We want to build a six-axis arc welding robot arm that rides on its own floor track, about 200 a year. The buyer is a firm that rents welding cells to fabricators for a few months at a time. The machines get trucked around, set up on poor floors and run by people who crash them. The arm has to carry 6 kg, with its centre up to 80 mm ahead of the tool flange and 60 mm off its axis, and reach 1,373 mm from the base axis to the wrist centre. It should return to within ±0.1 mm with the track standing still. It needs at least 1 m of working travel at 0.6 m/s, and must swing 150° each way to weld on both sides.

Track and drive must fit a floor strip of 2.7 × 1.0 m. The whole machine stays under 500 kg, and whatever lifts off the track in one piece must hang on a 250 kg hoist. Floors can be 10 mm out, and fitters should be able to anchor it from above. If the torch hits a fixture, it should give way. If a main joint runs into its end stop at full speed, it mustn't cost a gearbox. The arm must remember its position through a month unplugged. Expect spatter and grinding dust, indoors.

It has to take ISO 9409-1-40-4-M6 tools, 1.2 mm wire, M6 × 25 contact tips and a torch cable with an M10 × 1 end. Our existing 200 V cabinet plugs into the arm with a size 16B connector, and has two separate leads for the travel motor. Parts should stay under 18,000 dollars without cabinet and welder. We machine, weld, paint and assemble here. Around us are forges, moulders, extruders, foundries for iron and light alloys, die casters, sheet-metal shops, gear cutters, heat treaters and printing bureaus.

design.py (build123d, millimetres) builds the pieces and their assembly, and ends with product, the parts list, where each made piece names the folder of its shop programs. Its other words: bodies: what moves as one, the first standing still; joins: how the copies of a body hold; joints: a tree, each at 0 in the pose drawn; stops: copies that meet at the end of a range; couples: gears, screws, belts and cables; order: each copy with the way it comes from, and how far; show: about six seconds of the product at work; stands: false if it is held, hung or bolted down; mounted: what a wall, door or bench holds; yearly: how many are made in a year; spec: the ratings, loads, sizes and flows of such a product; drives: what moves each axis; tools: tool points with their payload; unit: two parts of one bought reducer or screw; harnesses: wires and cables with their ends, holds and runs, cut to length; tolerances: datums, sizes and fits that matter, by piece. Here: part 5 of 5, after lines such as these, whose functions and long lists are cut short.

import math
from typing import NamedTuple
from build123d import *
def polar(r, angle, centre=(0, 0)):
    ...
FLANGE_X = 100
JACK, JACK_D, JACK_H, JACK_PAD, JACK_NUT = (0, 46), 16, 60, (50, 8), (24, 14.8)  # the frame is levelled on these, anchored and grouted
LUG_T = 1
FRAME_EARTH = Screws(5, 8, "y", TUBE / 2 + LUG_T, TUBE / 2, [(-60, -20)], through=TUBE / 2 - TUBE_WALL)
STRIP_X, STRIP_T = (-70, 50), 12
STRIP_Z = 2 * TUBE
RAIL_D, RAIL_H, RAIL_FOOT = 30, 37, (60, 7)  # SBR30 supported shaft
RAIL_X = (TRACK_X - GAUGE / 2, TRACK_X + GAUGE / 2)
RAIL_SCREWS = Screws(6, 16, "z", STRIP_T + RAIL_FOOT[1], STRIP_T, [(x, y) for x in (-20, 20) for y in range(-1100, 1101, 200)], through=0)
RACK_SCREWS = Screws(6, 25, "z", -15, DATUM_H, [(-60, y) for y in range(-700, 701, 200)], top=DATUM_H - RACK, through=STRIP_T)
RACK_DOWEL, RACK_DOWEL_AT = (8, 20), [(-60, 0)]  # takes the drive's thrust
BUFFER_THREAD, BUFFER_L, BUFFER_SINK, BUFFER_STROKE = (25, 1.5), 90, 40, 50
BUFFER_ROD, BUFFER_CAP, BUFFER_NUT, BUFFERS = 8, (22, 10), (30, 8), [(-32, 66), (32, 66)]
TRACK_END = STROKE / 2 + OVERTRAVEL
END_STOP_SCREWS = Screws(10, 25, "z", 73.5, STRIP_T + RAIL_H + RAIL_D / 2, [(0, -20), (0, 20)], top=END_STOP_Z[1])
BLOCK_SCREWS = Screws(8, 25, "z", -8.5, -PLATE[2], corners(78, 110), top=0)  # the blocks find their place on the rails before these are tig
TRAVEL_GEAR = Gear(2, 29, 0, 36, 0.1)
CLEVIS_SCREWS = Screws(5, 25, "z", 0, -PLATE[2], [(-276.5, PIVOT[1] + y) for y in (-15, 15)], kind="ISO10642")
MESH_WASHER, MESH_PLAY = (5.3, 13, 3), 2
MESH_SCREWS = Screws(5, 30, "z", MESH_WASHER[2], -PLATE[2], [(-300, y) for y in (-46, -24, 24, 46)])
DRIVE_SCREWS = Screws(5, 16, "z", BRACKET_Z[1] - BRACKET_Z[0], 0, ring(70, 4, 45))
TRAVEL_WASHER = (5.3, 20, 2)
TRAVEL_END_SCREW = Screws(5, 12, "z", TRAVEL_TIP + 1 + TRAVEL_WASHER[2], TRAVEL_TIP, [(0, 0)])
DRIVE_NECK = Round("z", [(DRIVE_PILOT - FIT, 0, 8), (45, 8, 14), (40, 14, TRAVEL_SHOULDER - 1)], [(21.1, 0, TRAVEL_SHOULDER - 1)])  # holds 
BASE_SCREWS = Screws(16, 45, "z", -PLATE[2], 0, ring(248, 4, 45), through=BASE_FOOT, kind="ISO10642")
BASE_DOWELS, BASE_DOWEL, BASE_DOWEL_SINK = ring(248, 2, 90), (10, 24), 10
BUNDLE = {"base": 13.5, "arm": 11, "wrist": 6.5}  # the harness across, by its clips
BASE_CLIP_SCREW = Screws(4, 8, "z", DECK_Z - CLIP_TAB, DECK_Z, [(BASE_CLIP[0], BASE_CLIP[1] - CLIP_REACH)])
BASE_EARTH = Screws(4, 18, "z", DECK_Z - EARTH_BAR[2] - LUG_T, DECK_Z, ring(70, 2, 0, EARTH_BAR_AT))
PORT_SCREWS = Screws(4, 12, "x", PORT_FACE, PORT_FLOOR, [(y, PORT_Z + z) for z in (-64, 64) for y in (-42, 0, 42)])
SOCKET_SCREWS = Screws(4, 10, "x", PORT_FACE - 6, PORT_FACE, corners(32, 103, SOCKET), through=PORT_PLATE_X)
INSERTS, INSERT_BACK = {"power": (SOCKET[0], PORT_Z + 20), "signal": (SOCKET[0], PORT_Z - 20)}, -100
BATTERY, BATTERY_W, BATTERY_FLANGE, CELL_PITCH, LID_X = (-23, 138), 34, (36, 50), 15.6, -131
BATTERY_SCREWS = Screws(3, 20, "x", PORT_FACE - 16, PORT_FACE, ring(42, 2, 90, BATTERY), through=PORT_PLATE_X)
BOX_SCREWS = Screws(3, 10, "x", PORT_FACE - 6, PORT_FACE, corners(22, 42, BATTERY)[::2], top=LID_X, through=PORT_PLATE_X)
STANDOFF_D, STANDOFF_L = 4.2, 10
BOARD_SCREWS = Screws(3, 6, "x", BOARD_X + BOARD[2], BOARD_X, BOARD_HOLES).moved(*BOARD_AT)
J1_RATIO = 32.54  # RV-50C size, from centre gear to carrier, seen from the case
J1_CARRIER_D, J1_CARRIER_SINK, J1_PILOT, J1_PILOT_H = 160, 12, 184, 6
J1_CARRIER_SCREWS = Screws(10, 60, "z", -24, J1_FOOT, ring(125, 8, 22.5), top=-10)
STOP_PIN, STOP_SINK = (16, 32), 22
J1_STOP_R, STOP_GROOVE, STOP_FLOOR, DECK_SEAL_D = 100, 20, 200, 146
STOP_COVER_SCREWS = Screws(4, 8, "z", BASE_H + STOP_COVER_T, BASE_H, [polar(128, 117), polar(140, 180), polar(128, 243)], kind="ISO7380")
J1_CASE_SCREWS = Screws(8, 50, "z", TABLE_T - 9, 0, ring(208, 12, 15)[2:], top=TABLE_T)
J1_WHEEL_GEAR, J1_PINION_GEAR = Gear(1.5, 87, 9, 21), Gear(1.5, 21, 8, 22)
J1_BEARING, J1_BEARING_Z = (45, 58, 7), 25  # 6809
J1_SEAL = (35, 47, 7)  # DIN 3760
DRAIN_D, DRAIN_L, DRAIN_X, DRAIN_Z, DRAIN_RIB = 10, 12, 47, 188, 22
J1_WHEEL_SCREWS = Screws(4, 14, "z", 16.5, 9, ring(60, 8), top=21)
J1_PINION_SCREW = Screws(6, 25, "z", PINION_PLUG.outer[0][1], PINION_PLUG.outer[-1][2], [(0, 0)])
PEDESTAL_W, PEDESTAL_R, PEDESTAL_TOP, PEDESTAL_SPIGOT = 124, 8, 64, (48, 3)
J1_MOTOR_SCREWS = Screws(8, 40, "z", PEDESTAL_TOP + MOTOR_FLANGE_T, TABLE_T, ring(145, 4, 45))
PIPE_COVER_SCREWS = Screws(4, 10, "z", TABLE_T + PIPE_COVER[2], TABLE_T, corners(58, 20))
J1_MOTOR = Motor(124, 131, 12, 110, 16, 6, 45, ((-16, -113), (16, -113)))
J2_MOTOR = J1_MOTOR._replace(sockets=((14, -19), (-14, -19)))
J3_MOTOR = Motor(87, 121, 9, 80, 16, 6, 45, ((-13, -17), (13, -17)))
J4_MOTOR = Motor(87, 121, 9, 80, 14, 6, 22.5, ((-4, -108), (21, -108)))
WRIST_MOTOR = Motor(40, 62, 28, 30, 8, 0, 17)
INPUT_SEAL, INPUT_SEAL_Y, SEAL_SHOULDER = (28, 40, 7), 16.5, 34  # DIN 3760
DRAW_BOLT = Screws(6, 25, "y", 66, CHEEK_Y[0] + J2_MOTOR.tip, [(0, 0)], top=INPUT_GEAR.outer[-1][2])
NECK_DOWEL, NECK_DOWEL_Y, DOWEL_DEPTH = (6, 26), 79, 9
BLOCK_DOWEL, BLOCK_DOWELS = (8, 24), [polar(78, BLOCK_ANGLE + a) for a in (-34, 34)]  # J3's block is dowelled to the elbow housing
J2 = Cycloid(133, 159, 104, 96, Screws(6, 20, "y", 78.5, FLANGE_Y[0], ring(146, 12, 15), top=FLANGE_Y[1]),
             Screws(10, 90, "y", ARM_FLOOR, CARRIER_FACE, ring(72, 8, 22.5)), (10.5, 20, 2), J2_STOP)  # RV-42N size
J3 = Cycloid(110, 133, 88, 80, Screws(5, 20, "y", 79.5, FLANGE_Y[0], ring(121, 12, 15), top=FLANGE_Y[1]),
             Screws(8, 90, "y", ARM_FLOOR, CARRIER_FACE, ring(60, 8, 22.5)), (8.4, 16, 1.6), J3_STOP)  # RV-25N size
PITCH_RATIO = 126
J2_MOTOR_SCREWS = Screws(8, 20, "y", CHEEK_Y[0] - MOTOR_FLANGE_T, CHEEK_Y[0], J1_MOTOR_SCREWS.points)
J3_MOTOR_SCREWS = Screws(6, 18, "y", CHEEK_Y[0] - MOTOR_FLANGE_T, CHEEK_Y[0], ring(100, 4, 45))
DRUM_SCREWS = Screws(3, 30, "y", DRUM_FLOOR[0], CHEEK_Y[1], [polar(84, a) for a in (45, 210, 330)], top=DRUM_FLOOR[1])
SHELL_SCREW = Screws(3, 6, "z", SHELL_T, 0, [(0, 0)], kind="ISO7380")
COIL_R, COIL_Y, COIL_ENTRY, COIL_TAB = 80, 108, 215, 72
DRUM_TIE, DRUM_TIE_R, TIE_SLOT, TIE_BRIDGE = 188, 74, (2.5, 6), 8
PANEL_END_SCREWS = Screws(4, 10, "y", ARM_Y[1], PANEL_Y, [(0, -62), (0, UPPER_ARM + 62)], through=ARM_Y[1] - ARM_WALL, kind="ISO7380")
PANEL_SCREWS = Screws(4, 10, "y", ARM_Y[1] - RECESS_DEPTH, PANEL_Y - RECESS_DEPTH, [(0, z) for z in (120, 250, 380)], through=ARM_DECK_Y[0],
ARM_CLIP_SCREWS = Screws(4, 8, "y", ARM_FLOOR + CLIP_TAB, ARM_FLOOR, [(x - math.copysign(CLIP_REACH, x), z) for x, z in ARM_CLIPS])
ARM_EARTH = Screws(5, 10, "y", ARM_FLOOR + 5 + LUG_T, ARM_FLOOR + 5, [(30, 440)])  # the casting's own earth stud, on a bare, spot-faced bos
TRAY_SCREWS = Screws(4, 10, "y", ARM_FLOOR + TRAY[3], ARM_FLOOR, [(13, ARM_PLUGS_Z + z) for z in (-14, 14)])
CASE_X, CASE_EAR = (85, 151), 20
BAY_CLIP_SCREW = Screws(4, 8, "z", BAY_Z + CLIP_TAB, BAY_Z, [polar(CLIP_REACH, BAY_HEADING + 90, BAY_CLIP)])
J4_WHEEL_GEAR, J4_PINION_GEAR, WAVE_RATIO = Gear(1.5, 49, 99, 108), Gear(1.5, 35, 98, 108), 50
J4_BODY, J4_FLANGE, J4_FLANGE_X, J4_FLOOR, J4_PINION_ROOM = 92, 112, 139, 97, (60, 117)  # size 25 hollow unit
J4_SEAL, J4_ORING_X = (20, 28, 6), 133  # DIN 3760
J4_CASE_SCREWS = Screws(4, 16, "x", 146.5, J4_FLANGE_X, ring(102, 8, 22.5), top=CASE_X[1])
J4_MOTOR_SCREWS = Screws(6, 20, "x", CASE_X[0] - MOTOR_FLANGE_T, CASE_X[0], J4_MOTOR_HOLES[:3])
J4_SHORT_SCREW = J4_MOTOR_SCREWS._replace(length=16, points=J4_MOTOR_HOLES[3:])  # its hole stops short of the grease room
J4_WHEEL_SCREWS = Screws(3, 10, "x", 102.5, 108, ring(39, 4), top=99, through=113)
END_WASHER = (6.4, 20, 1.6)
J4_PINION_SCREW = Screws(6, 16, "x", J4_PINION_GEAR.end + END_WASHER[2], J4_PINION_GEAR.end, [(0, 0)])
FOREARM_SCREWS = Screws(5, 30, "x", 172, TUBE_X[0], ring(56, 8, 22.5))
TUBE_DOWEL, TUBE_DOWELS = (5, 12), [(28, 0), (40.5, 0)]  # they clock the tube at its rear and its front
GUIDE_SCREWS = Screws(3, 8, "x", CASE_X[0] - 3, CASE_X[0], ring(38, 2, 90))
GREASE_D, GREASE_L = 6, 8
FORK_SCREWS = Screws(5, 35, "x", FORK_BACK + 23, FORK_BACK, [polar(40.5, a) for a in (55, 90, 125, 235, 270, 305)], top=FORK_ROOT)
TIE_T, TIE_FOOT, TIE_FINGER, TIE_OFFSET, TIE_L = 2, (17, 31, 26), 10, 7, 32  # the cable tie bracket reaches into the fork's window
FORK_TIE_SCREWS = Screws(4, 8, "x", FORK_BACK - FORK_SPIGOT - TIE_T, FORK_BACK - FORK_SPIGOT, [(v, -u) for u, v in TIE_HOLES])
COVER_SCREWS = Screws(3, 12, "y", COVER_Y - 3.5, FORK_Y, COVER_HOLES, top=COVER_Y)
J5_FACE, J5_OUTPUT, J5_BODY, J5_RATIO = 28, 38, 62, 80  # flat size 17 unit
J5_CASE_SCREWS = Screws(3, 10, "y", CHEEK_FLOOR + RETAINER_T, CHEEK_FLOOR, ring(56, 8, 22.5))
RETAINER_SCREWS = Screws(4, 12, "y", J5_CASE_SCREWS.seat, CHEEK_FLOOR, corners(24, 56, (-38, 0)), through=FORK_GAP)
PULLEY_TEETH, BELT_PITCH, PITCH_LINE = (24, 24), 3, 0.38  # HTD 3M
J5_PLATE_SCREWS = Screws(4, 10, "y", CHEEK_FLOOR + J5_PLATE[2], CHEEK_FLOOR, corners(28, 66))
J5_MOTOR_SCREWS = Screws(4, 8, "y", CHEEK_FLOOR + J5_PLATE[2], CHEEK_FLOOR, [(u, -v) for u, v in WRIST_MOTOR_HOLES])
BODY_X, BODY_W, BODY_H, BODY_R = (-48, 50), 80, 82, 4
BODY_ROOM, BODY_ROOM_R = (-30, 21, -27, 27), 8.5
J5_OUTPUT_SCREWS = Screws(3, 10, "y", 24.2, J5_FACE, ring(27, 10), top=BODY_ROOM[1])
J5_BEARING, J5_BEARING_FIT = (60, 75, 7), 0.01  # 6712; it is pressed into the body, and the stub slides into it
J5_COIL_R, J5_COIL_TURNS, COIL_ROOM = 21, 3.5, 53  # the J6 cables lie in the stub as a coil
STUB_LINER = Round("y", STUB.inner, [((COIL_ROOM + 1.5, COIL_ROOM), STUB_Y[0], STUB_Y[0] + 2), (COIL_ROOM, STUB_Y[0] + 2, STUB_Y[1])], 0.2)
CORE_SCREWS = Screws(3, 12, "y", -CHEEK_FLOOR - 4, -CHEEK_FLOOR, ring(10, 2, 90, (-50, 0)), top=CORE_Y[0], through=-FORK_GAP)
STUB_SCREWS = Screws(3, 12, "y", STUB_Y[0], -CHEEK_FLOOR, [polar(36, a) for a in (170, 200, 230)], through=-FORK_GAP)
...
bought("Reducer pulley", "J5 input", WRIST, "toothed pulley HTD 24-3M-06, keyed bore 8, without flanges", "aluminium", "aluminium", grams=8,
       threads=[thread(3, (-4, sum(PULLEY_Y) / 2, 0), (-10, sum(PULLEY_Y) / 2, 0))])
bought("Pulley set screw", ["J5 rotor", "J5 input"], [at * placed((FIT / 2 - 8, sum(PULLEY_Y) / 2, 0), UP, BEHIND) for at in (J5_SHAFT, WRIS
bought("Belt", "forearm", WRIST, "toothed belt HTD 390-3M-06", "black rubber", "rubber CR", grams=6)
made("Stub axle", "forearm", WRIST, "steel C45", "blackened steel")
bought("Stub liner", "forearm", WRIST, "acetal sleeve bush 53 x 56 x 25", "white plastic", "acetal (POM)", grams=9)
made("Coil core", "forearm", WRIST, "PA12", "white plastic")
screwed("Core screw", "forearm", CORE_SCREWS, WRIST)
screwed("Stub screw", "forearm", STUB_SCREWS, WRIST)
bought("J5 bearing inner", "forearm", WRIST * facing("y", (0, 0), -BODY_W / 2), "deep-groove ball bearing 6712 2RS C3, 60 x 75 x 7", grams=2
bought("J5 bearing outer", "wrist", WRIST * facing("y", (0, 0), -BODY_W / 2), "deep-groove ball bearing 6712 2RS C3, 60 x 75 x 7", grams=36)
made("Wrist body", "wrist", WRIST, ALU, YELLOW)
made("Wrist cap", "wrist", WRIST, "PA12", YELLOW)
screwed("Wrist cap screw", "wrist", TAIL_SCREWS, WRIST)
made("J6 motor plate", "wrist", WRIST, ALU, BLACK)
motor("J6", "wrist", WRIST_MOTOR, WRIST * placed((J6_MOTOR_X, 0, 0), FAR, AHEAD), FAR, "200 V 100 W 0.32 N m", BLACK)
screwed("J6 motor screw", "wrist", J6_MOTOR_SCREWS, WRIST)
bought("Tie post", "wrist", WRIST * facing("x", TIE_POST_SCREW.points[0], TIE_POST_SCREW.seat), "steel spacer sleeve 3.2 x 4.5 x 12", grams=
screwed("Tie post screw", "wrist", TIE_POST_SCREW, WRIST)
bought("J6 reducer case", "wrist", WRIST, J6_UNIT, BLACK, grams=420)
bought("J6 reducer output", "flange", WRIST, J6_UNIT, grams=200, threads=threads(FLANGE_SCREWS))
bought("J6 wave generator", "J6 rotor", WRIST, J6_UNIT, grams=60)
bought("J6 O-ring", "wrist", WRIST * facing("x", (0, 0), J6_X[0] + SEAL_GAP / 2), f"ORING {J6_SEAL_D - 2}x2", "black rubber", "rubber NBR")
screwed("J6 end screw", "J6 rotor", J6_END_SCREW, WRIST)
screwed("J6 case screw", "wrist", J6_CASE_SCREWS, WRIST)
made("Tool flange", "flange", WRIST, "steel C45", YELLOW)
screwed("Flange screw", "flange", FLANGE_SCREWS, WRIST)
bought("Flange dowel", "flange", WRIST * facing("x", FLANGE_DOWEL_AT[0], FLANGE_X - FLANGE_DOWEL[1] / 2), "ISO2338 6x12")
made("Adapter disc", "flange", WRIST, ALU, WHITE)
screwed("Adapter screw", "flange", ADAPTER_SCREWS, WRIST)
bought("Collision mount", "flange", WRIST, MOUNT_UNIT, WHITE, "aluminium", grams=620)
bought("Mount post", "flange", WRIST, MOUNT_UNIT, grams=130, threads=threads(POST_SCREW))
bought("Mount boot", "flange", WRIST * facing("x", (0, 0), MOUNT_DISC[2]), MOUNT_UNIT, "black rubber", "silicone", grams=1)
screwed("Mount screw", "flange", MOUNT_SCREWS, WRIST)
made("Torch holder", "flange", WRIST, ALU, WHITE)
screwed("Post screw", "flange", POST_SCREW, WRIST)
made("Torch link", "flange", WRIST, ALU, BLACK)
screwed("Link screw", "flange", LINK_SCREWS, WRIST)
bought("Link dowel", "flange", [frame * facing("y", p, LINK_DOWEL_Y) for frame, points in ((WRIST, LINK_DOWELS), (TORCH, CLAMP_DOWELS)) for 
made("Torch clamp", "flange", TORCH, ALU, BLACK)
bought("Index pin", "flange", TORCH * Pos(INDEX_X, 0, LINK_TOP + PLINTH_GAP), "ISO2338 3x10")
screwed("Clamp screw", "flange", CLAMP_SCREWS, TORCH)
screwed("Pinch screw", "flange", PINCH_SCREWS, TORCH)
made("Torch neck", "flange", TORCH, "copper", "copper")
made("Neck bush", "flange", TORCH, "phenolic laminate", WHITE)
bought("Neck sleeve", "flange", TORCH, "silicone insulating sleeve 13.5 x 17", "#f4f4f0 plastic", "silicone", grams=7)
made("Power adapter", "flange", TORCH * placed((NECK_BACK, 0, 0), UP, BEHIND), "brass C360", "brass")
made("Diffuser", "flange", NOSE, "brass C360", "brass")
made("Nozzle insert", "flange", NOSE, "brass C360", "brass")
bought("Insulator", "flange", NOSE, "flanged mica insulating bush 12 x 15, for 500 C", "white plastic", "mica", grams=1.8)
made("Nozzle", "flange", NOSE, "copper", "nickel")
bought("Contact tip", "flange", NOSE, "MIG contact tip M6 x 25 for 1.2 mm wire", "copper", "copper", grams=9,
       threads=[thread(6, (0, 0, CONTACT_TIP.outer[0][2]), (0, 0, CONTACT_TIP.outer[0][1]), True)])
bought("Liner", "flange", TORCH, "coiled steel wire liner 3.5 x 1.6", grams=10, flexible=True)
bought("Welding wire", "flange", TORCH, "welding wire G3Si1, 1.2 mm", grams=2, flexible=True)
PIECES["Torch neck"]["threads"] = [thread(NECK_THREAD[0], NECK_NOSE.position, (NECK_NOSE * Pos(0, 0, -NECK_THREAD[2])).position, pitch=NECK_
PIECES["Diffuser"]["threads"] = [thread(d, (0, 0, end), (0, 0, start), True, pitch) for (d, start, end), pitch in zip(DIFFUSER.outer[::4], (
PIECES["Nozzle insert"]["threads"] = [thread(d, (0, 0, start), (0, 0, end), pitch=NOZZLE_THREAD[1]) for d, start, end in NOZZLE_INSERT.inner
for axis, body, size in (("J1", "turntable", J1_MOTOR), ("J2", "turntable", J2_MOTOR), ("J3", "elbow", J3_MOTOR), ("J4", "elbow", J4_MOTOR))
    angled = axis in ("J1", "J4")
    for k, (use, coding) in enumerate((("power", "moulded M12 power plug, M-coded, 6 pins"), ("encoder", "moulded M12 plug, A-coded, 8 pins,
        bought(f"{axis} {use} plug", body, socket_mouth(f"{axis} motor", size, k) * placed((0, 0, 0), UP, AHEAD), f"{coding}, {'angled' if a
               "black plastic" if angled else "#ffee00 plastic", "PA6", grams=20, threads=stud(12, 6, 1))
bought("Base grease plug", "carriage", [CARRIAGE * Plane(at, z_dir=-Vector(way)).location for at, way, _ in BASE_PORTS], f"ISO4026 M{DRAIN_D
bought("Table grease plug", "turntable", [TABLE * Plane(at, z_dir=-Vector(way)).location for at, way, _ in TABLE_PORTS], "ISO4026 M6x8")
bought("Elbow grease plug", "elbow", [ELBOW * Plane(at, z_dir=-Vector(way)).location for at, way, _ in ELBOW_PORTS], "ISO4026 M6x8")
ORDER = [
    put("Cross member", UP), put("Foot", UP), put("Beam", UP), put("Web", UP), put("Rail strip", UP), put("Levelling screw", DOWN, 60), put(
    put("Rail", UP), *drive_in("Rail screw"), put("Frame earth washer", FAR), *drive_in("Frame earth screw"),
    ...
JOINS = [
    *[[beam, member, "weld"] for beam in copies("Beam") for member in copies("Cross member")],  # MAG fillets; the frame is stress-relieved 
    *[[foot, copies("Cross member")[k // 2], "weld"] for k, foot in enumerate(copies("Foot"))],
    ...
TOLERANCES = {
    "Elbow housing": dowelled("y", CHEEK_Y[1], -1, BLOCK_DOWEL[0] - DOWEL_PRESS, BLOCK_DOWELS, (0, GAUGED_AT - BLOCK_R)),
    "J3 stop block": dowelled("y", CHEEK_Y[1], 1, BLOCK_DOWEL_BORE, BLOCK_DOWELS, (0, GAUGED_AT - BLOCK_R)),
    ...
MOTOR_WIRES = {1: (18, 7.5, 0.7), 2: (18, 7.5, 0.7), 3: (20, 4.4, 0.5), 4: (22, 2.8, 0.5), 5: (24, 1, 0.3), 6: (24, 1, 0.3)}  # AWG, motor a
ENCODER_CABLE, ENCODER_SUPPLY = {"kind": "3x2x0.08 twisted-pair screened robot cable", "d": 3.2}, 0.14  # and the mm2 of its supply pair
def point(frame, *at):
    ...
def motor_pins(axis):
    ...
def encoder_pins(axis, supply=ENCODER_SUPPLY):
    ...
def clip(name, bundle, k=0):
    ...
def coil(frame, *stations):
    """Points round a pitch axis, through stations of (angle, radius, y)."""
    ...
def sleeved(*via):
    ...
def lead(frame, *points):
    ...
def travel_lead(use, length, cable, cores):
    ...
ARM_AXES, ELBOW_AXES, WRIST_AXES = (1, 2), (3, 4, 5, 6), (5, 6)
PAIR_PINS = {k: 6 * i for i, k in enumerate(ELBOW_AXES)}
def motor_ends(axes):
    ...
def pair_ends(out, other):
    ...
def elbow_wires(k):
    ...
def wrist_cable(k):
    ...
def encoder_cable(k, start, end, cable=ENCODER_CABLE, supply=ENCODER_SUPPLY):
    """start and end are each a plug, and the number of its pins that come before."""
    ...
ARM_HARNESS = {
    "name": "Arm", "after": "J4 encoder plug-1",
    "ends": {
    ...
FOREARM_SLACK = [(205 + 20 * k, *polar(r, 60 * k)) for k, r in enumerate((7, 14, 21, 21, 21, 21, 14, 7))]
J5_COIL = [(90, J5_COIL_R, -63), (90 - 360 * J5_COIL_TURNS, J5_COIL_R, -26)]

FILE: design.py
ELBOW_HARNESS = {
    "name": "Elbow", "after": "J4 encoder plug-1",
    "ends": {**pair_ends(UP, "Arm"), **motor_ends(ELBOW_AXES)},
    "holds": {
        "arm3": clip("Arm clip", "arm", 2),
        "drum3": {"tie": "J3 drum-1", "at": point(ELBOW, *spot("y", polar(DRUM_TIE_R, DRUM_TIE), COIL_Y)), "along": tuple(spot("y", polar(1, DRUM_TIE - 72), 0))},
        "elbow": clip("Elbow clip", "arm"),
        "fork": {"tie": "Tie bracket-1", "at": point(WRIST, FORK_TIE_SCREWS.seat + TIE_L - 3, 0, -3.4), "along": AHEAD},
        "cheek": clip("Cheek clip", "wrist"), "stub": clip("Cheek clip", "wrist", 1),
        "wrist": {"tie": "Tie post-1", "at": point(WRIST, BODY_X[0] - TIE_POST[2] / 2, BODY_ROOM[0] + 5, TIE_POST_SCREW.points[0][1]), "along": (1, 0.05, 0.1)},
    },
    "runs": [
        sleeved("power pair", 59, "arm3"), ["encoder pair", 77, "arm3"],
        sleeved("arm3", 1055, *coil(ELBOW, (175, 49, 161), (135, 49, 149), (90, 50, 137), (-780, 52, 110), (DRUM_TIE - 1080, DRUM_TIE_R, COIL_Y)), "drum3"),
        sleeved("drum3", 193, *coil(ELBOW, (170, 77, 105), (145, 77, 91), (120, 77, 71), (98, 79, 54), (80, 86, 42)), "elbow"),
        sleeved("elbow", 140, *lead(ELBOW, (56, 14, 94), (48, 0, 114), (4, -6, 106)), "motor3"),
        ["elbow", 110, *lead(ELBOW, (56, 14, 92), (52, 0, 110), (30, -7, 112)), "encoder3"],
        sleeved("elbow", 120, *lead(ELBOW, (60, 12, 98), (48, 4, 121)), "motor4"),
        ["elbow", 140, *lead(ELBOW, (64, 12, 104), (46, 4, 140)), "encoder4"],
        ["elbow", 500, *lead(ELBOW, (60, 8, 93)), *lead(ROLL, (84, 0, 0), (182, 0, 0), *FOREARM_SLACK), "fork"],
        ["fork", 120, *lead(WRIST, (-190, -22, 0), (-187, -52, 6), (-172, -64, 8)), "motor5"],
        ["fork", 130, *lead(WRIST, (-190, -22, -6), (-191, -52, -8), (-174, -67, -8)), "encoder5"],
        ["fork", 110, *lead(WRIST, (-190, -20, 2), (-193, -46, 12), (-182, -58, 25)), "cheek", 99, "stub"],
        ["stub", 700, *lead(WRIST, (-30, -63, 23)), *coil(WRIST, *J5_COIL), *lead(WRIST, (0, -26, -J5_COIL_R), (-25, -25, -19)), "wrist"],
        ["wrist", 76, *lead(WRIST, (-72, -24, -13), (-80, -12, -10)), "motor6"],
        ["wrist", 88, *lead(WRIST, (-72, -24, -11), (-82, -12, 0)), "encoder6"],
    ],
    "wires": [wire for k in ELBOW_AXES if k not in WRIST_AXES for wire in elbow_wires(k)],
    "cables": [encoder_cable(k, ("encoder pair", PAIR_PINS[k]), (f"encoder{k}", 0)) for k in ELBOW_AXES] + [wrist_cable(k) for k in WRIST_AXES],
}
LINK_NETS = ["+5V", "GND", *[f"J{k}_{line}" for k in MOTOR_WIRES for line in ("DP", "DN")], "VMON", "SCREEN"]
HARNESSES = [
    ARM_HARNESS, ELBOW_HARNESS,
    {"name": "Encoder link", "after": "Battery screw-1",
     "ends": {"signal": {"on": "Base socket-1", "drawn": "Signal insert-1", "by": "heavy-duty 18", "amps": 4, "at": point(CARRIAGE, INSERT_BACK, *INSERTS["signal"]), "out": AHEAD},
              "board": {"board": "Encoder board-1", "ref": "J2"}},
     "runs": [{"via": ["signal", 100, *lead(CARRIAGE, (-62, 0, 92)), "board"], "cover": "twisted"}],
     "wires": [[net, f"signal.{i + 1}", f"board.{i + 1}", f"AWG{22 if i < 2 else 26} PTFE {('red', 'black')[i] if i < 2 else ('blue', 'white')[i % 2]}", 0.9 if i < 2 else 0.01] for i, net in enumerate(LINK_NETS)]},
    {"name": "Battery", "after": "Battery screw-1",
     "ends": {"cells": {"on": "Battery box-1", "by": "lead", "at": point(CARRIAGE, LID_X + 53, *BATTERY), "out": AHEAD}, "board": {"board": "Encoder board-1", "ref": "J1"}},
     "runs": [["cells", 70, *lead(CARRIAGE, (-62, -22, 122)), "board"]],
     "wires": [["CELLS", "cells.1", "board.1", "AWG24 red", 0.01], ["GND", "cells.2", "board.2", "AWG24 black", 0.01]]},
    {"name": "Frame earth", "after": "Frame earth screw-1",
     "ends": {"frame": {"on": "Frame earth screw-1", "by": "ring M5", "at": point(PLACES["Frame earth screw"][0], 0, 0, 0), "out": AHEAD, "row": FAR},
              "earth bar": {"by": "open", "at": point(PLACES["Cross member"][0], 70, 160, -46), "out": BEHIND}},
     "runs": [["frame", 175, "earth bar"]],
     "wires": [["PE", "frame.1", "earth bar.1", "6 mm2 green-yellow"]]},
    travel_lead("power", 70, {"kind": "6x0.34 cable", "d": 5}, [(*pin, amps) for pin, amps in zip(motor_pins("Track"), (1.5, 1.5, 1.5, 0, 0.3, 0.3))]),
    travel_lead("encoder", 60, ENCODER_CABLE, encoder_pins("Track")),
]


def each(name, piece):
    return [place * piece for place in PLACES[name]]


if __name__ == "__main__":
    assembly = Compound(children=[
        *each("Cross member", make_cross_member()),  # Cross member
        *each("Foot", make_foot()),  # Foot
        *each("Levelling screw", make_jack()),  # Levelling screw
        *each("Levelling nut", make_nut(JACK_D, *JACK_NUT)),  # Levelling nut
        *each("Frame earth washer", make_ring(5.3, 10, LUG_T)),  # Frame earth washer
        *each("Frame earth screw", make_screw(FRAME_EARTH)),  # Frame earth screw
        *each("Beam", make_beam()),  # Beam
        *each("Web", make_web()),  # Web
        *each("Rail strip", make_rail_strip()),  # Rail strip
        *each("Rail", make_rail()),  # Rail
        *each("Rail screw", make_screw(RAIL_SCREWS)),  # Rail screw
        *each("Rack", make_rack()),  # Rack
        *each("Rack screw", make_screw(RACK_SCREWS)),  # Rack screw
        *each("Rack dowel", make_dowel(*RACK_DOWEL)),  # Rack dowel
        *each("End stop", make_end_stop()),  # End stop
        *each("End stop screw", make_screw(END_STOP_SCREWS)),  # End stop screw
        *each("Track buffer", make_track_buffer()),  # Track buffer
        *each("Buffer plunger", make_buffer_plunger()),  # Buffer plunger
        *each("Buffer nut", make_nut(BUFFER_THREAD[0], *BUFFER_NUT)),  # Buffer nut
        *each("Guide block", make_guide_block()),  # Guide block
        *each("Carriage plate", make_carriage_plate()),  # Carriage plate
        *each("Block screw", make_screw(BLOCK_SCREWS)),  # Block screw
        *each("Clevis", make_clevis()),  # Clevis
        *each("Clevis screw", make_screw(CLEVIS_SCREWS)),  # Clevis screw
        *each("Drive bracket", make_drive_bracket()),  # Drive bracket
        *each("Pivot pin", make_pivot_pin()),  # Pivot pin
        *each("Mesh washer", make_ring(*MESH_WASHER)),  # Mesh washer
        *each("Mesh screw", make_screw(MESH_SCREWS)),  # Mesh screw
        *each("Travel motor", make_travel_motor()),  # Travel motor
        *each("Travel bearing neck", make_round(DRIVE_NECK)),  # Travel bearing neck
        *each("Travel shaft", make_travel_shaft()),  # Travel shaft
        *each("Travel encoder lead", make_travel_lead("encoder")),  # Travel encoder lead
        *each("Travel power lead", make_travel_lead("power")),  # Travel power lead
        *each("Travel motor screw", make_screw(DRIVE_SCREWS)),  # Travel motor screw
        *each("Travel pinion", make_travel_pinion()),  # Travel pinion
        *each("Travel washer", make_ring(*TRAVEL_WASHER)),  # Travel washer
        *each("Travel end screw", make_screw(TRAVEL_END_SCREW)),  # Travel end screw
        *each("Base", make_base()),  # Base
        *each("Base screw", make_screw(BASE_SCREWS)),  # Base screw
        *each("Base dowel", make_dowel(*BASE_DOWEL)),  # Base dowel
        *each("Base diamond pin", make_diamond_pin()),  # Base diamond pin
        *each("Zero mark", make_zero_mark()),  # Zero mark
        *each("Stop finger", make_stop_finger()),  # Stop finger
        *each("J1 crush pad", make_j1_crush_pad()),  # J1 crush pad
        *each("Stop cover", make_stop_cover()),  # Stop cover
        *each("Stop cover screw", make_screw(STOP_COVER_SCREWS)),  # Stop cover screw
        *each("Port gasket", make_port_gasket()),  # Port gasket
        *each("Connector plate", make_connector_plate()),  # Connector plate
        *each("Connector plate screw", make_screw(PORT_SCREWS)),  # Connector plate screw
        *each("Base socket", make_base_socket()),  # Base socket
        *each("Power insert", make_socket_insert(6)),  # Power insert
        *each("Signal insert", make_socket_insert(3)),  # Signal insert
        *each("Socket screw", make_screw(SOCKET_SCREWS)),  # Socket screw
        *each("Battery box", make_battery_box()),  # Battery box
        *each("Box screw", make_screw(BOX_SCREWS)),  # Box screw
        *each("Cell", make_cell()),  # Cell
        *each("Battery lid", make_battery_lid()),  # Battery lid
        *each("Battery screw", make_screw(BATTERY_SCREWS)),  # Battery screw
        *each("Board standoff", make_ring(3, STANDOFF_D, STANDOFF_L)),  # Board standoff
        *each("Encoder board", make_encoder_board()),  # Encoder board

        *each("Board screw", make_screw(BOARD_SCREWS)),  # Board screw
        *each("Base clip", make_clip(BUNDLE["base"])),  # Base clip
        *each("Base clip screw", make_screw(BASE_CLIP_SCREW)),  # Base clip screw
        *each("Earth bar", make_earth_bar()),  # Earth bar
        *each("Base earth washer", make_ring(4.3, 8, LUG_T)),  # Base earth washer
        *each("Base earth screw", make_screw(BASE_EARTH)),  # Base earth screw
        *each("Cable pipe", make_cable_pipe()),  # Cable pipe
        *each("J1 reducer carrier", make_j1_carrier()),  # J1 reducer carrier
        *each("J1 reducer case", make_j1_case()),  # J1 reducer case
        *each("J1 reducer input", make_j1_input()),  # J1 reducer input
        *each("J1 O-ring", make_o_ring(J1_PILOT)),  # J1 O-ring
        *each("Deck O-ring", make_o_ring(DECK_SEAL_D + 1)),  # Deck O-ring
        *each("J1 carrier screw", make_screw(J1_CARRIER_SCREWS)),  # J1 carrier screw
        *each("J1 wheel", make_j1_wheel()),  # J1 wheel
        *each("J1 wheel screw", make_screw(J1_WHEEL_SCREWS)),  # J1 wheel screw
        *each("J1 bearing inner", make_race(J1_BEARING, False)),  # J1 bearing inner
        *each("J1 bearing outer", make_race(J1_BEARING, True)),  # J1 bearing outer
        *each("Turntable", make_turntable()),  # Turntable
        *each("J1 case screw", make_screw(J1_CASE_SCREWS)),  # J1 case screw
        *each("J1 lip seal", make_lip_seal(J1_SEAL)),  # J1 lip seal
        *each("Pedestal", make_pedestal()),  # Pedestal
        *each("Pedestal O-ring", make_o_ring(PEDESTAL_SPIGOT[0] - 1)),  # Pedestal O-ring
        *each("J1 motor O-ring", make_o_ring(J1_MOTOR.pilot - 1)),  # J1 motor O-ring
        *each("J1 motor", make_stator(J1_MOTOR)),  # J1 motor
        *each("J1 rotor", make_rotor(J1_MOTOR)),  # J1 rotor
        *each("J1 brake", make_brake(J1_MOTOR)),  # J1 brake
        *each("J1 encoder", make_encoder(J1_MOTOR)),  # J1 encoder
        *each("J1 end shield", make_end_shield(J1_MOTOR)),  # J1 end shield
        *each("J1 encoder cap", make_encoder_cap(J1_MOTOR)),  # J1 encoder cap
        *each("J1 motor flange", make_motor_flange(J1_MOTOR)),  # J1 motor flange
        *each("J1 motor screw", make_screw(J1_MOTOR_SCREWS)),  # J1 motor screw
        *each("J1 pinion", make_j1_pinion()),  # J1 pinion
        *each("Pinion plug", make_pinion_plug()),  # Pinion plug
        *each("J1 pinion screw", make_screw(J1_PINION_SCREW)),  # J1 pinion screw
        *each("Pipe cover", make_pipe_cover()),  # Pipe cover
        *each("Pipe cover screw", make_screw(PIPE_COVER_SCREWS)),  # Pipe cover screw
        *each("Pipe grommet", make_pipe_grommet()),  # Pipe grommet
        *each("Stop pin", make_dowel(*STOP_PIN)),  # Stop pin
        *each("J2 reducer case", make_cycloid_case(J2)),  # J2 reducer case
        *each("J2 reducer carrier", make_cycloid_carrier(J2)),  # J2 reducer carrier
        *each("J2 reducer input", make_input_gear()),  # J2 reducer input
        *each("J2 draw bolt", make_screw(DRAW_BOLT)),  # J2 draw bolt
        *each("J2 O-ring", make_o_ring(J2.body)),  # J2 O-ring
        *each("J2 lip seal", make_lip_seal(INPUT_SEAL)),  # J2 lip seal
        *each("J2 dowel", make_dowel(*NECK_DOWEL)),  # J2 dowel
        *each("J2 dog", make_j2_dog()),  # J2 dog
        *each("J2 drum", make_j2_drum()),  # J2 drum
        *each("J2 case screw", make_screw(J2.case_screws)),  # J2 case screw
        *each("J2 stop block", make_j2_stop_block()),  # J2 stop block
        *each("J2 stop screw", make_screw(J2.stop.screws)),  # J2 stop screw
        *each("J2 crush pad", make_j2_crush_pad()),  # J2 crush pad
        *each("J2 drum insert", make_insert()),  # J2 drum insert
        *each("J2 shell screw", make_screw(SHELL_SCREW)),  # J2 shell screw
        *each("J2 drum screw", make_screw(DRUM_SCREWS)),  # J2 drum screw
        *each("J2 neck washer", make_ring(*J2.washer)),  # J2 neck washer
        *each("J2 neck screw", make_screw(J2.neck_screws)),  # J2 neck screw
        *each("J3 reducer case", make_cycloid_case(J3)),  # J3 reducer case
        *each("J3 reducer carrier", make_cycloid_carrier(J3)),  # J3 reducer carrier
        *each("J3 reducer input", make_input_gear()),  # J3 reducer input
        *each("J3 draw bolt", make_screw(DRAW_BOLT)),  # J3 draw bolt
        *each("J3 O-ring", make_o_ring(J3.body)),  # J3 O-ring
        *each("J3 lip seal", make_lip_seal(INPUT_SEAL)),  # J3 lip seal
        *each("J3 dowel", make_dowel(*NECK_DOWEL)),  # J3 dowel
        *each("J3 dog", make_j3_dog()),  # J3 dog
        *each("J3 drum", make_j3_drum()),  # J3 drum
        *each("J3 case screw", make_screw(J3.case_screws)),  # J3 case screw
        *each("J3 stop block", make_j3_stop_block()),  # J3 stop block
        *each("J3 stop screw", make_screw(J3.stop.screws)),  # J3 stop screw
        *each("J3 crush pad", make_j3_crush_pad()),  # J3 crush pad
        *each("J3 drum insert", make_insert()),  # J3 drum insert
        *each("J3 shell screw", make_screw(SHELL_SCREW)),  # J3 shell screw
        *each("J3 drum screw", make_screw(DRUM_SCREWS)),  # J3 drum screw
        *each("J3 neck washer", make_ring(*J3.washer)),  # J3 neck washer
        *each("J3 neck screw", make_screw(J3.neck_screws)),  # J3 neck screw
        *each("J3 stop dowel", make_dowel(*BLOCK_DOWEL)),  # J3 stop dowel
        *each("Entry shell", make_entry_shell()),  # Entry shell
        *each("Edge trim", make_edge_trim()),  # Edge trim
        *each("Drum shell", make_drum_shell()),  # Drum shell
        *each("J2 motor", make_stator(J2_MOTOR)),  # J2 motor
        *each("J2 rotor", make_rotor(J2_MOTOR)),  # J2 rotor
        *each("J2 brake", make_brake(J2_MOTOR)),  # J2 brake
        *each("J2 encoder", make_encoder(J2_MOTOR)),  # J2 encoder
        *each("J2 end shield", make_end_shield(J2_MOTOR)),  # J2 end shield
        *each("J2 encoder cap", make_encoder_cap(J2_MOTOR)),  # J2 encoder cap
        *each("J2 motor flange", make_motor_flange(J2_MOTOR)),  # J2 motor flange
        *each("J3 motor", make_stator(J3_MOTOR)),  # J3 motor
        *each("J3 rotor", make_rotor(J3_MOTOR)),  # J3 rotor
        *each("J3 brake", make_brake(J3_MOTOR)),  # J3 brake
        *each("J3 encoder", make_encoder(J3_MOTOR)),  # J3 encoder
        *each("J3 end shield", make_end_shield(J3_MOTOR)),  # J3 end shield
        *each("J3 encoder cap", make_encoder_cap(J3_MOTOR)),  # J3 encoder cap
        *each("J3 motor flange", make_motor_flange(J3_MOTOR)),  # J3 motor flange
        *each("J2 motor screw", make_screw(J2_MOTOR_SCREWS)),  # J2 motor screw
        *each("J3 motor screw", make_screw(J3_MOTOR_SCREWS)),  # J3 motor screw
        *each("Upper arm", make_upper_arm()),  # Upper arm
        *each("Arm panel", make_arm_panel()),  # Arm panel
        *each("Panel screw", make_screw(PANEL_SCREWS)),  # Panel screw
        *each("Panel end screw", make_screw(PANEL_END_SCREWS)),  # Panel end screw
        *each("Arm clip", make_clip(BUNDLE["arm"])),  # Arm clip
        *each("Arm clip screw", make_screw(ARM_CLIP_SCREWS)),  # Arm clip screw
        *each("Plug tray", make_plug_tray()),  # Plug tray
        *each("Tray screw", make_screw(TRAY_SCREWS)),  # Tray screw
        *each("Arm earth washer", make_ring(5.3, 10, LUG_T)),  # Arm earth washer
        *each("Arm earth screw", make_screw(ARM_EARTH)),  # Arm earth screw
        *each("Elbow housing", make_elbow_housing()),  # Elbow housing
        *each("Elbow clip", make_clip(BUNDLE["arm"])),  # Elbow clip
        *each("Elbow clip screw", make_screw(BAY_CLIP_SCREW)),  # Elbow clip screw
        *each("Cable guide", make_cable_guide()),  # Cable guide
        *each("Guide screw", make_screw(GUIDE_SCREWS)),  # Guide screw
        *each("J4 reducer case", make_j4_case()),  # J4 reducer case
        *each("J4 reducer output", make_j4_output()),  # J4 reducer output
        *each("J4 wave generator", make_j4_generator()),  # J4 wave generator
        *each("J4 O-ring", make_o_ring(J4_BODY)),  # J4 O-ring
        *each("J4 lip seal", make_lip_seal(J4_SEAL)),  # J4 lip seal
        *each("J4 case screw", make_screw(J4_CASE_SCREWS)),  # J4 case screw
        *each("J4 wheel", make_j4_wheel()),  # J4 wheel
        *each("J4 wheel screw", make_screw(J4_WHEEL_SCREWS)),  # J4 wheel screw
        *each("J4 motor O-ring", make_o_ring(J4_MOTOR.pilot - 1)),  # J4 motor O-ring
        *each("J4 motor", make_stator(J4_MOTOR)),  # J4 motor
        *each("J4 rotor", make_rotor(J4_MOTOR)),  # J4 rotor
        *each("J4 brake", make_brake(J4_MOTOR)),  # J4 brake
        *each("J4 encoder", make_encoder(J4_MOTOR)),  # J4 encoder
        *each("J4 end shield", make_end_shield(J4_MOTOR)),  # J4 end shield
        *each("J4 encoder cap", make_encoder_cap(J4_MOTOR)),  # J4 encoder cap
        *each("J4 motor flange", make_motor_flange(J4_MOTOR)),  # J4 motor flange
        *each("J4 motor screw", make_screw(J4_MOTOR_SCREWS)),  # J4 motor screw
        *each("J4 short screw", make_screw(J4_SHORT_SCREW)),  # J4 short screw
        *each("J4 pinion", make_j4_pinion()),  # J4 pinion
        *each("End washer", make_ring(*END_WASHER)),  # End washer
        *each("J4 pinion screw", make_screw(J4_PINION_SCREW)),  # J4 pinion screw
        *each("Forearm tube", make_forearm_tube()),  # Forearm tube
        *each("Cable tube", make_cable_tube()),  # Cable tube
        *each("Forearm screw", make_screw(FOREARM_SCREWS)),  # Forearm screw
        *each("Tube dowel", make_dowel(*TUBE_DOWEL)),  # Tube dowel
        *each("Wrist fork", make_wrist_fork()),  # Wrist fork
        *each("Fork screw", make_screw(FORK_SCREWS)),  # Fork screw
        *each("Tie bracket", make_tie_bracket()),  # Tie bracket
        *each("Fork tie screw", make_screw(FORK_TIE_SCREWS)),  # Fork tie screw
        *each("Fork cover", make_fork_cover()),  # Fork cover
        *each("Cover screw", make_screw(COVER_SCREWS)),  # Cover screw
        *each("Cheek clip", make_clip(BUNDLE["wrist"])),  # Cheek clip
        *each("Cheek clip screw", make_screw(CHEEK_CLIP_SCREW)),  # Cheek clip screw
        *each("J5 reducer case", make_j5_case()),  # J5 reducer case
        *each("J5 reducer output", make_j5_output()),  # J5 reducer output
        *each("J5 wave generator", make_j5_generator()),  # J5 wave generator
        *each("J5 retainer", make_j5_retainer()),  # J5 retainer
        *each("J5 case screw", make_screw(J5_CASE_SCREWS)),  # J5 case screw
        *each("J5 retainer screw", make_screw(RETAINER_SCREWS)),  # J5 retainer screw
        *each("J5 output screw", make_screw(J5_OUTPUT_SCREWS)),  # J5 output screw
        *each("J5 motor plate", make_j5_motor_plate()),  # J5 motor plate
        *each("J5 plate screw", make_screw(J5_PLATE_SCREWS)),  # J5 plate screw
        *each("J5 motor", make_stator(WRIST_MOTOR)),  # J5 motor
        *each("J5 rotor", make_rotor(WRIST_MOTOR)),  # J5 rotor
        *each("J5 brake", make_brake(WRIST_MOTOR)),  # J5 brake
        *each("J5 encoder", make_encoder(WRIST_MOTOR)),  # J5 encoder
        *each("J5 motor screw", make_screw(J5_MOTOR_SCREWS)),  # J5 motor screw
        *each("Motor pulley", make_pulley(PULLEY_TEETH[0])),  # Motor pulley
        *each("Reducer pulley", make_pulley(PULLEY_TEETH[1], flanged=False)),  # Reducer pulley
        *each("Pulley set screw", make_set_screw(3, 4)),  # Pulley set screw
        *each("Belt", make_belt()),  # Belt
        *each("Stub axle", make_stub_axle()),  # Stub axle
        *each("Stub liner", make_round(STUB_LINER)),  # Stub liner
        *each("Coil core", make_coil_core()),  # Coil core
        *each("Core screw", make_screw(CORE_SCREWS)),  # Core screw
        *each("Stub screw", make_screw(STUB_SCREWS)),  # Stub screw
        *each("J5 bearing inner", make_race(J5_BEARING, False)),  # J5 bearing inner
        *each("J5 bearing outer", make_race(J5_BEARING, True)),  # J5 bearing outer
        *each("Wrist body", make_wrist_body()),  # Wrist body
        *each("Wrist cap", make_wrist_cap()),  # Wrist cap
        *each("Wrist cap screw", make_screw(TAIL_SCREWS)),  # Wrist cap screw
        *each("J6 motor plate", make_j6_motor_plate()),  # J6 motor plate
        *each("J6 motor", make_stator(WRIST_MOTOR)),  # J6 motor
        *each("J6 rotor", make_rotor(WRIST_MOTOR)),  # J6 rotor
        *each("J6 brake", make_brake(WRIST_MOTOR)),  # J6 brake
        *each("J6 encoder", make_encoder(WRIST_MOTOR)),  # J6 encoder
        *each("J6 motor screw", make_screw(J6_MOTOR_SCREWS)),  # J6 motor screw
        *each("Tie post", make_ring(*TIE_POST)),  # Tie post
        *each("Tie post screw", make_screw(TIE_POST_SCREW)),  # Tie post screw
        *each("J6 reducer case", make_j6_case()),  # J6 reducer case
        *each("J6 reducer output", make_j6_output()),  # J6 reducer output
        *each("J6 wave generator", make_j6_generator()),  # J6 wave generator
        *each("J6 O-ring", make_o_ring(J6_SEAL_D + 1)),  # J6 O-ring
        *each("J6 end screw", make_screw(J6_END_SCREW)),  # J6 end screw
        *each("J6 case screw", make_screw(J6_CASE_SCREWS)),  # J6 case screw
        *each("Tool flange", make_tool_flange()),  # Tool flange
        *each("Flange screw", make_screw(FLANGE_SCREWS)),  # Flange screw
        *each("Flange dowel", make_dowel(*FLANGE_DOWEL)),  # Flange dowel
        *each("Adapter disc", make_adapter_disc()),  # Adapter disc
        *each("Adapter screw", make_screw(ADAPTER_SCREWS)),  # Adapter screw
        *each("Collision mount", make_mount_housing()),  # Collision mount
        *each("Mount post", make_mount_post()),  # Mount post
        *each("Mount boot", make_ring(*MOUNT_BOOT)),  # Mount boot
        *each("Mount screw", make_screw(MOUNT_SCREWS)),  # Mount screw
        *each("Torch holder", make_torch_holder()),  # Torch holder
        *each("Post screw", make_screw(POST_SCREW)),  # Post screw
        *each("Torch link", make_torch_link()),  # Torch link
        *each("Link screw", make_screw(LINK_SCREWS)),  # Link screw
        *each("Link dowel", make_dowel(*LINK_DOWEL)),  # Link dowel
        *each("Torch clamp", make_torch_clamp()),  # Torch clamp
        *each("Index pin", make_dowel(*INDEX_PIN)),  # Index pin
        *each("Clamp screw", make_screw(CLAMP_SCREWS)),  # Clamp screw
        *each("Pinch screw", make_screw(PINCH_SCREWS)),  # Pinch screw
        *each("Torch neck", make_torch_neck()),  # Torch neck
        *each("Neck bush", make_neck_bush()),  # Neck bush
        *each("Neck sleeve", make_bent_tube(TORCH_D, SLEEVE_BORE, NECK_BACK - NECK_BUSH.outer[-1][2])),  # Neck sleeve
        *each("Power adapter", make_power_adapter()),  # Power adapter
        *each("Diffuser", make_diffuser()),  # Diffuser
        *each("Nozzle insert", make_nozzle_insert()),  # Nozzle insert
        *each("Insulator", make_round(INSULATOR)),  # Insulator
        *each("Nozzle", make_nozzle()),  # Nozzle
        *each("Contact tip", make_round(CONTACT_TIP)),  # Contact tip
        *each("Liner", make_bent_tube(LINER_D, LINER_BORE, POWER_ADAPTER.outer[-1][2], CONTACT_TIP.outer[0][1])),  # Liner
        *each("Welding wire", make_bent_tube(WIRE_D, 0, POWER_ADAPTER.outer[-1][2], WIRE_OUT)),  # Welding wire
        *each("J1 power plug", make_plug(True)),  # J1 power plug
        *each("J1 encoder plug", make_plug(True)),  # J1 encoder plug
        *each("J2 power plug", make_plug()),  # J2 power plug
        *each("J2 encoder plug", make_plug()),  # J2 encoder plug
        *each("J3 power plug", make_plug()),  # J3 power plug
        *each("J3 encoder plug", make_plug()),  # J3 encoder plug
        *each("J4 power plug", make_plug(True)),  # J4 power plug
        *each("J4 encoder plug", make_plug(True)),  # J4 encoder plug
        *each("Base grease plug", make_set_screw(DRAIN_D, DRAIN_L)),  # Base grease plug
        *each("Table grease plug", make_set_screw(GREASE_D, GREASE_L)),  # Table grease plug
        *each("Elbow grease plug", make_set_screw(GREASE_D, GREASE_L)),  # Elbow grease plug
    ])


def hinge(name, on, moves, frame, axis, limits=None):
    return {"name": name, "type": "hinge", "on": on, "moves": moves, "at": tuple(frame.position), "axis": axis, **({"range": limits} if limits else {})}


def drive(joint, rated, peak, speed):
    return {"joint": joint, "by": [f"{joint} motor-1", f"{joint} rotor-1"], "rated": rated, "peak": peak, "speed": speed, "brake": True}


def pose(seconds, *values):
    return {"move": dict(zip(("Track", "J1", "J2", "J3", "J4", "J5", "J6"), values)), "seconds": seconds}


product = {
    "name": "Six-axis arc welding robot on a floor track",
    "yearly": 200,

    "pieces": PIECES,
    "bodies": BODIES,
    "joins": JOINS,
    "tolerances": TOLERANCES,
    "joints": [
        {"name": "Track", "type": "slide", "on": "track", "moves": "carriage", "at": (RAIL_X[0], 0, STRIP_Z + STRIP_T + RAIL_H), "axis": FAR, "range": [-TRACK_END, TRACK_END]},
        hinge("J1", "carriage", "turntable", TABLE, UP, [-170, 170]),
        hinge("J2", "turntable", "upper arm", SHOULDER, FAR, [-90, 160]),
        hinge("J3", "upper arm", "elbow", ELBOW, FAR, [-235, 80]),  # folded down, the forearm stops short of the shoulder
        hinge("J4", "elbow", "forearm", ROLL * Pos(CASE_X[1], 0, 0), AHEAD, [-190, 190]),
        hinge("J5", "forearm", "wrist", WRIST, FAR, [-140, 140]),
        hinge("J6", "wrist", "flange", WRIST * Pos(FLANGE_X, 0, 0), AHEAD, [-360, 360]),
        hinge("travel pinion", "carriage", "travel pinion", DRIVE, UP),
        hinge("J1 centre gear", "turntable", "J1 centre gear", TABLE, UP),
        hinge("J1 rotor", "turntable", "J1 rotor", PEDESTAL, UP),
        hinge("J2 rotor", "turntable", "J2 rotor", SHOULDER, FAR),
        hinge("J3 rotor", "elbow", "J3 rotor", ELBOW, FAR),
        hinge("J4 input", "elbow", "J4 input", ROLL, AHEAD),
        hinge("J4 rotor", "elbow", "J4 rotor", J4_SHAFT, AHEAD),
        hinge("J5 input", "forearm", "J5 input", WRIST, FAR),
        hinge("J5 rotor", "forearm", "J5 rotor", J5_SHAFT, FAR),
        hinge("J6 rotor", "wrist", "J6 rotor", WRIST, AHEAD),
    ],
    # The controller ends each range, and keeps the arm off its carriage and track and the torch off the forearm. J1 to J3 have crush stops 1 to 1.5 degrees further on.
    "stops": [{"joint": "Track", "at": -TRACK_END, "between": ["Guide block-1", "Buffer plunger-1"]},
              {"joint": "Track", "at": TRACK_END, "between": ["Guide block-3", "Buffer plunger-5"]}],
    "couples": [
        {"follows": "travel pinion", "drive": "Track", "ratio": -math.degrees(1 / TRAVEL_GEAR.radius), "between": ["Travel pinion-1", "Rack-1"]},
        {"follows": "J1 centre gear", "drive": "J1", "ratio": -J1_RATIO, "between": ["J1 reducer input-1", "J1 reducer carrier-1"], "unit": True},
        {"follows": "J1 rotor", "drive": "J1 centre gear", "ratio": -J1_WHEEL_GEAR.teeth / J1_PINION_GEAR.teeth, "between": ["J1 pinion-1", "J1 wheel-1"]},
        {"follows": "J2 rotor", "drive": "J2", "ratio": PITCH_RATIO, "between": ["J2 reducer input-1", "J2 reducer carrier-1"], "unit": True},
        {"follows": "J3 rotor", "drive": "J3", "ratio": -PITCH_RATIO, "between": ["J3 reducer input-1", "J3 reducer carrier-1"], "unit": True},
        {"follows": "J4 input", "drive": "J4", "ratio": -WAVE_RATIO, "between": ["J4 wave generator-1", "J4 reducer output-1"], "unit": True},
        {"follows": "J4 rotor", "drive": "J4 input", "ratio": -J4_WHEEL_GEAR.teeth / J4_PINION_GEAR.teeth, "between": ["J4 pinion-1", "J4 wheel-1"]},
        {"follows": "J5 input", "drive": "J5", "ratio": -J5_RATIO, "between": ["J5 wave generator-1", "J5 reducer output-1"], "unit": True},
        {"follows": "J5 rotor", "drive": "J5 input", "between": ["Motor pulley-1", "Reducer pulley-1"], "belt": "Belt-1"},
        {"follows": "J6 rotor", "drive": "J6", "ratio": -WAVE_RATIO, "between": ["J6 wave generator-1", "J6 reducer output-1"], "unit": True},
    ],
    # Each rating is the lesser of the reducer's own and of motor torque x ratio x efficiency (0.9 planetary, 0.8 cycloidal, 0.7 strain wave).
    # The motors hold their rated torque to 3000 rpm; the top speeds are for short moves.
    "drives": [
        {"joint": "Track", "by": ["Travel motor-1", "Travel shaft-1"], "rated": 395, "peak": 1180, "speed": 750, "brake": True},
        drive("J1", 480, 1225, 150), drive("J2", 412, 1029, 160), drive("J3", 240, 612, 170),
        drive("J4", 39, 98, 400), drive("J5", 15, 29, 400), drive("J6", 11, 33, 520),
    ],
    "tools": [{"on": "Tool flange-1", "at": tuple((WRIST * Pos(FLANGE_X, 0, 0)).position), "payload_kg": 6}],
    "harnesses": HARNESSES,
    "order": ORDER,
    "show": [pose(1.4, -450, -25, 40, 5, 20, -10, 0), {**pose(2.2, 400, 10, 36, 10, -15, -12, 25), "steady": True}, pose(1.2, 300, 85, 5, 15, 70, 55, -110),
             {**pose(1.4, 0, 95, 45, -15, 20, 35, -40), "steady": True}, pose(1.3, 0, 0, 0, 0, 0, 0, 0)],
    "stands": False,
    "mounted": copies("Cross member"),
    "spec": {"grams": 135000 + 2000 + 309000},  # the arm's 135 kg, and estimates for the torch and for 2.4 m of track with its carriage
}
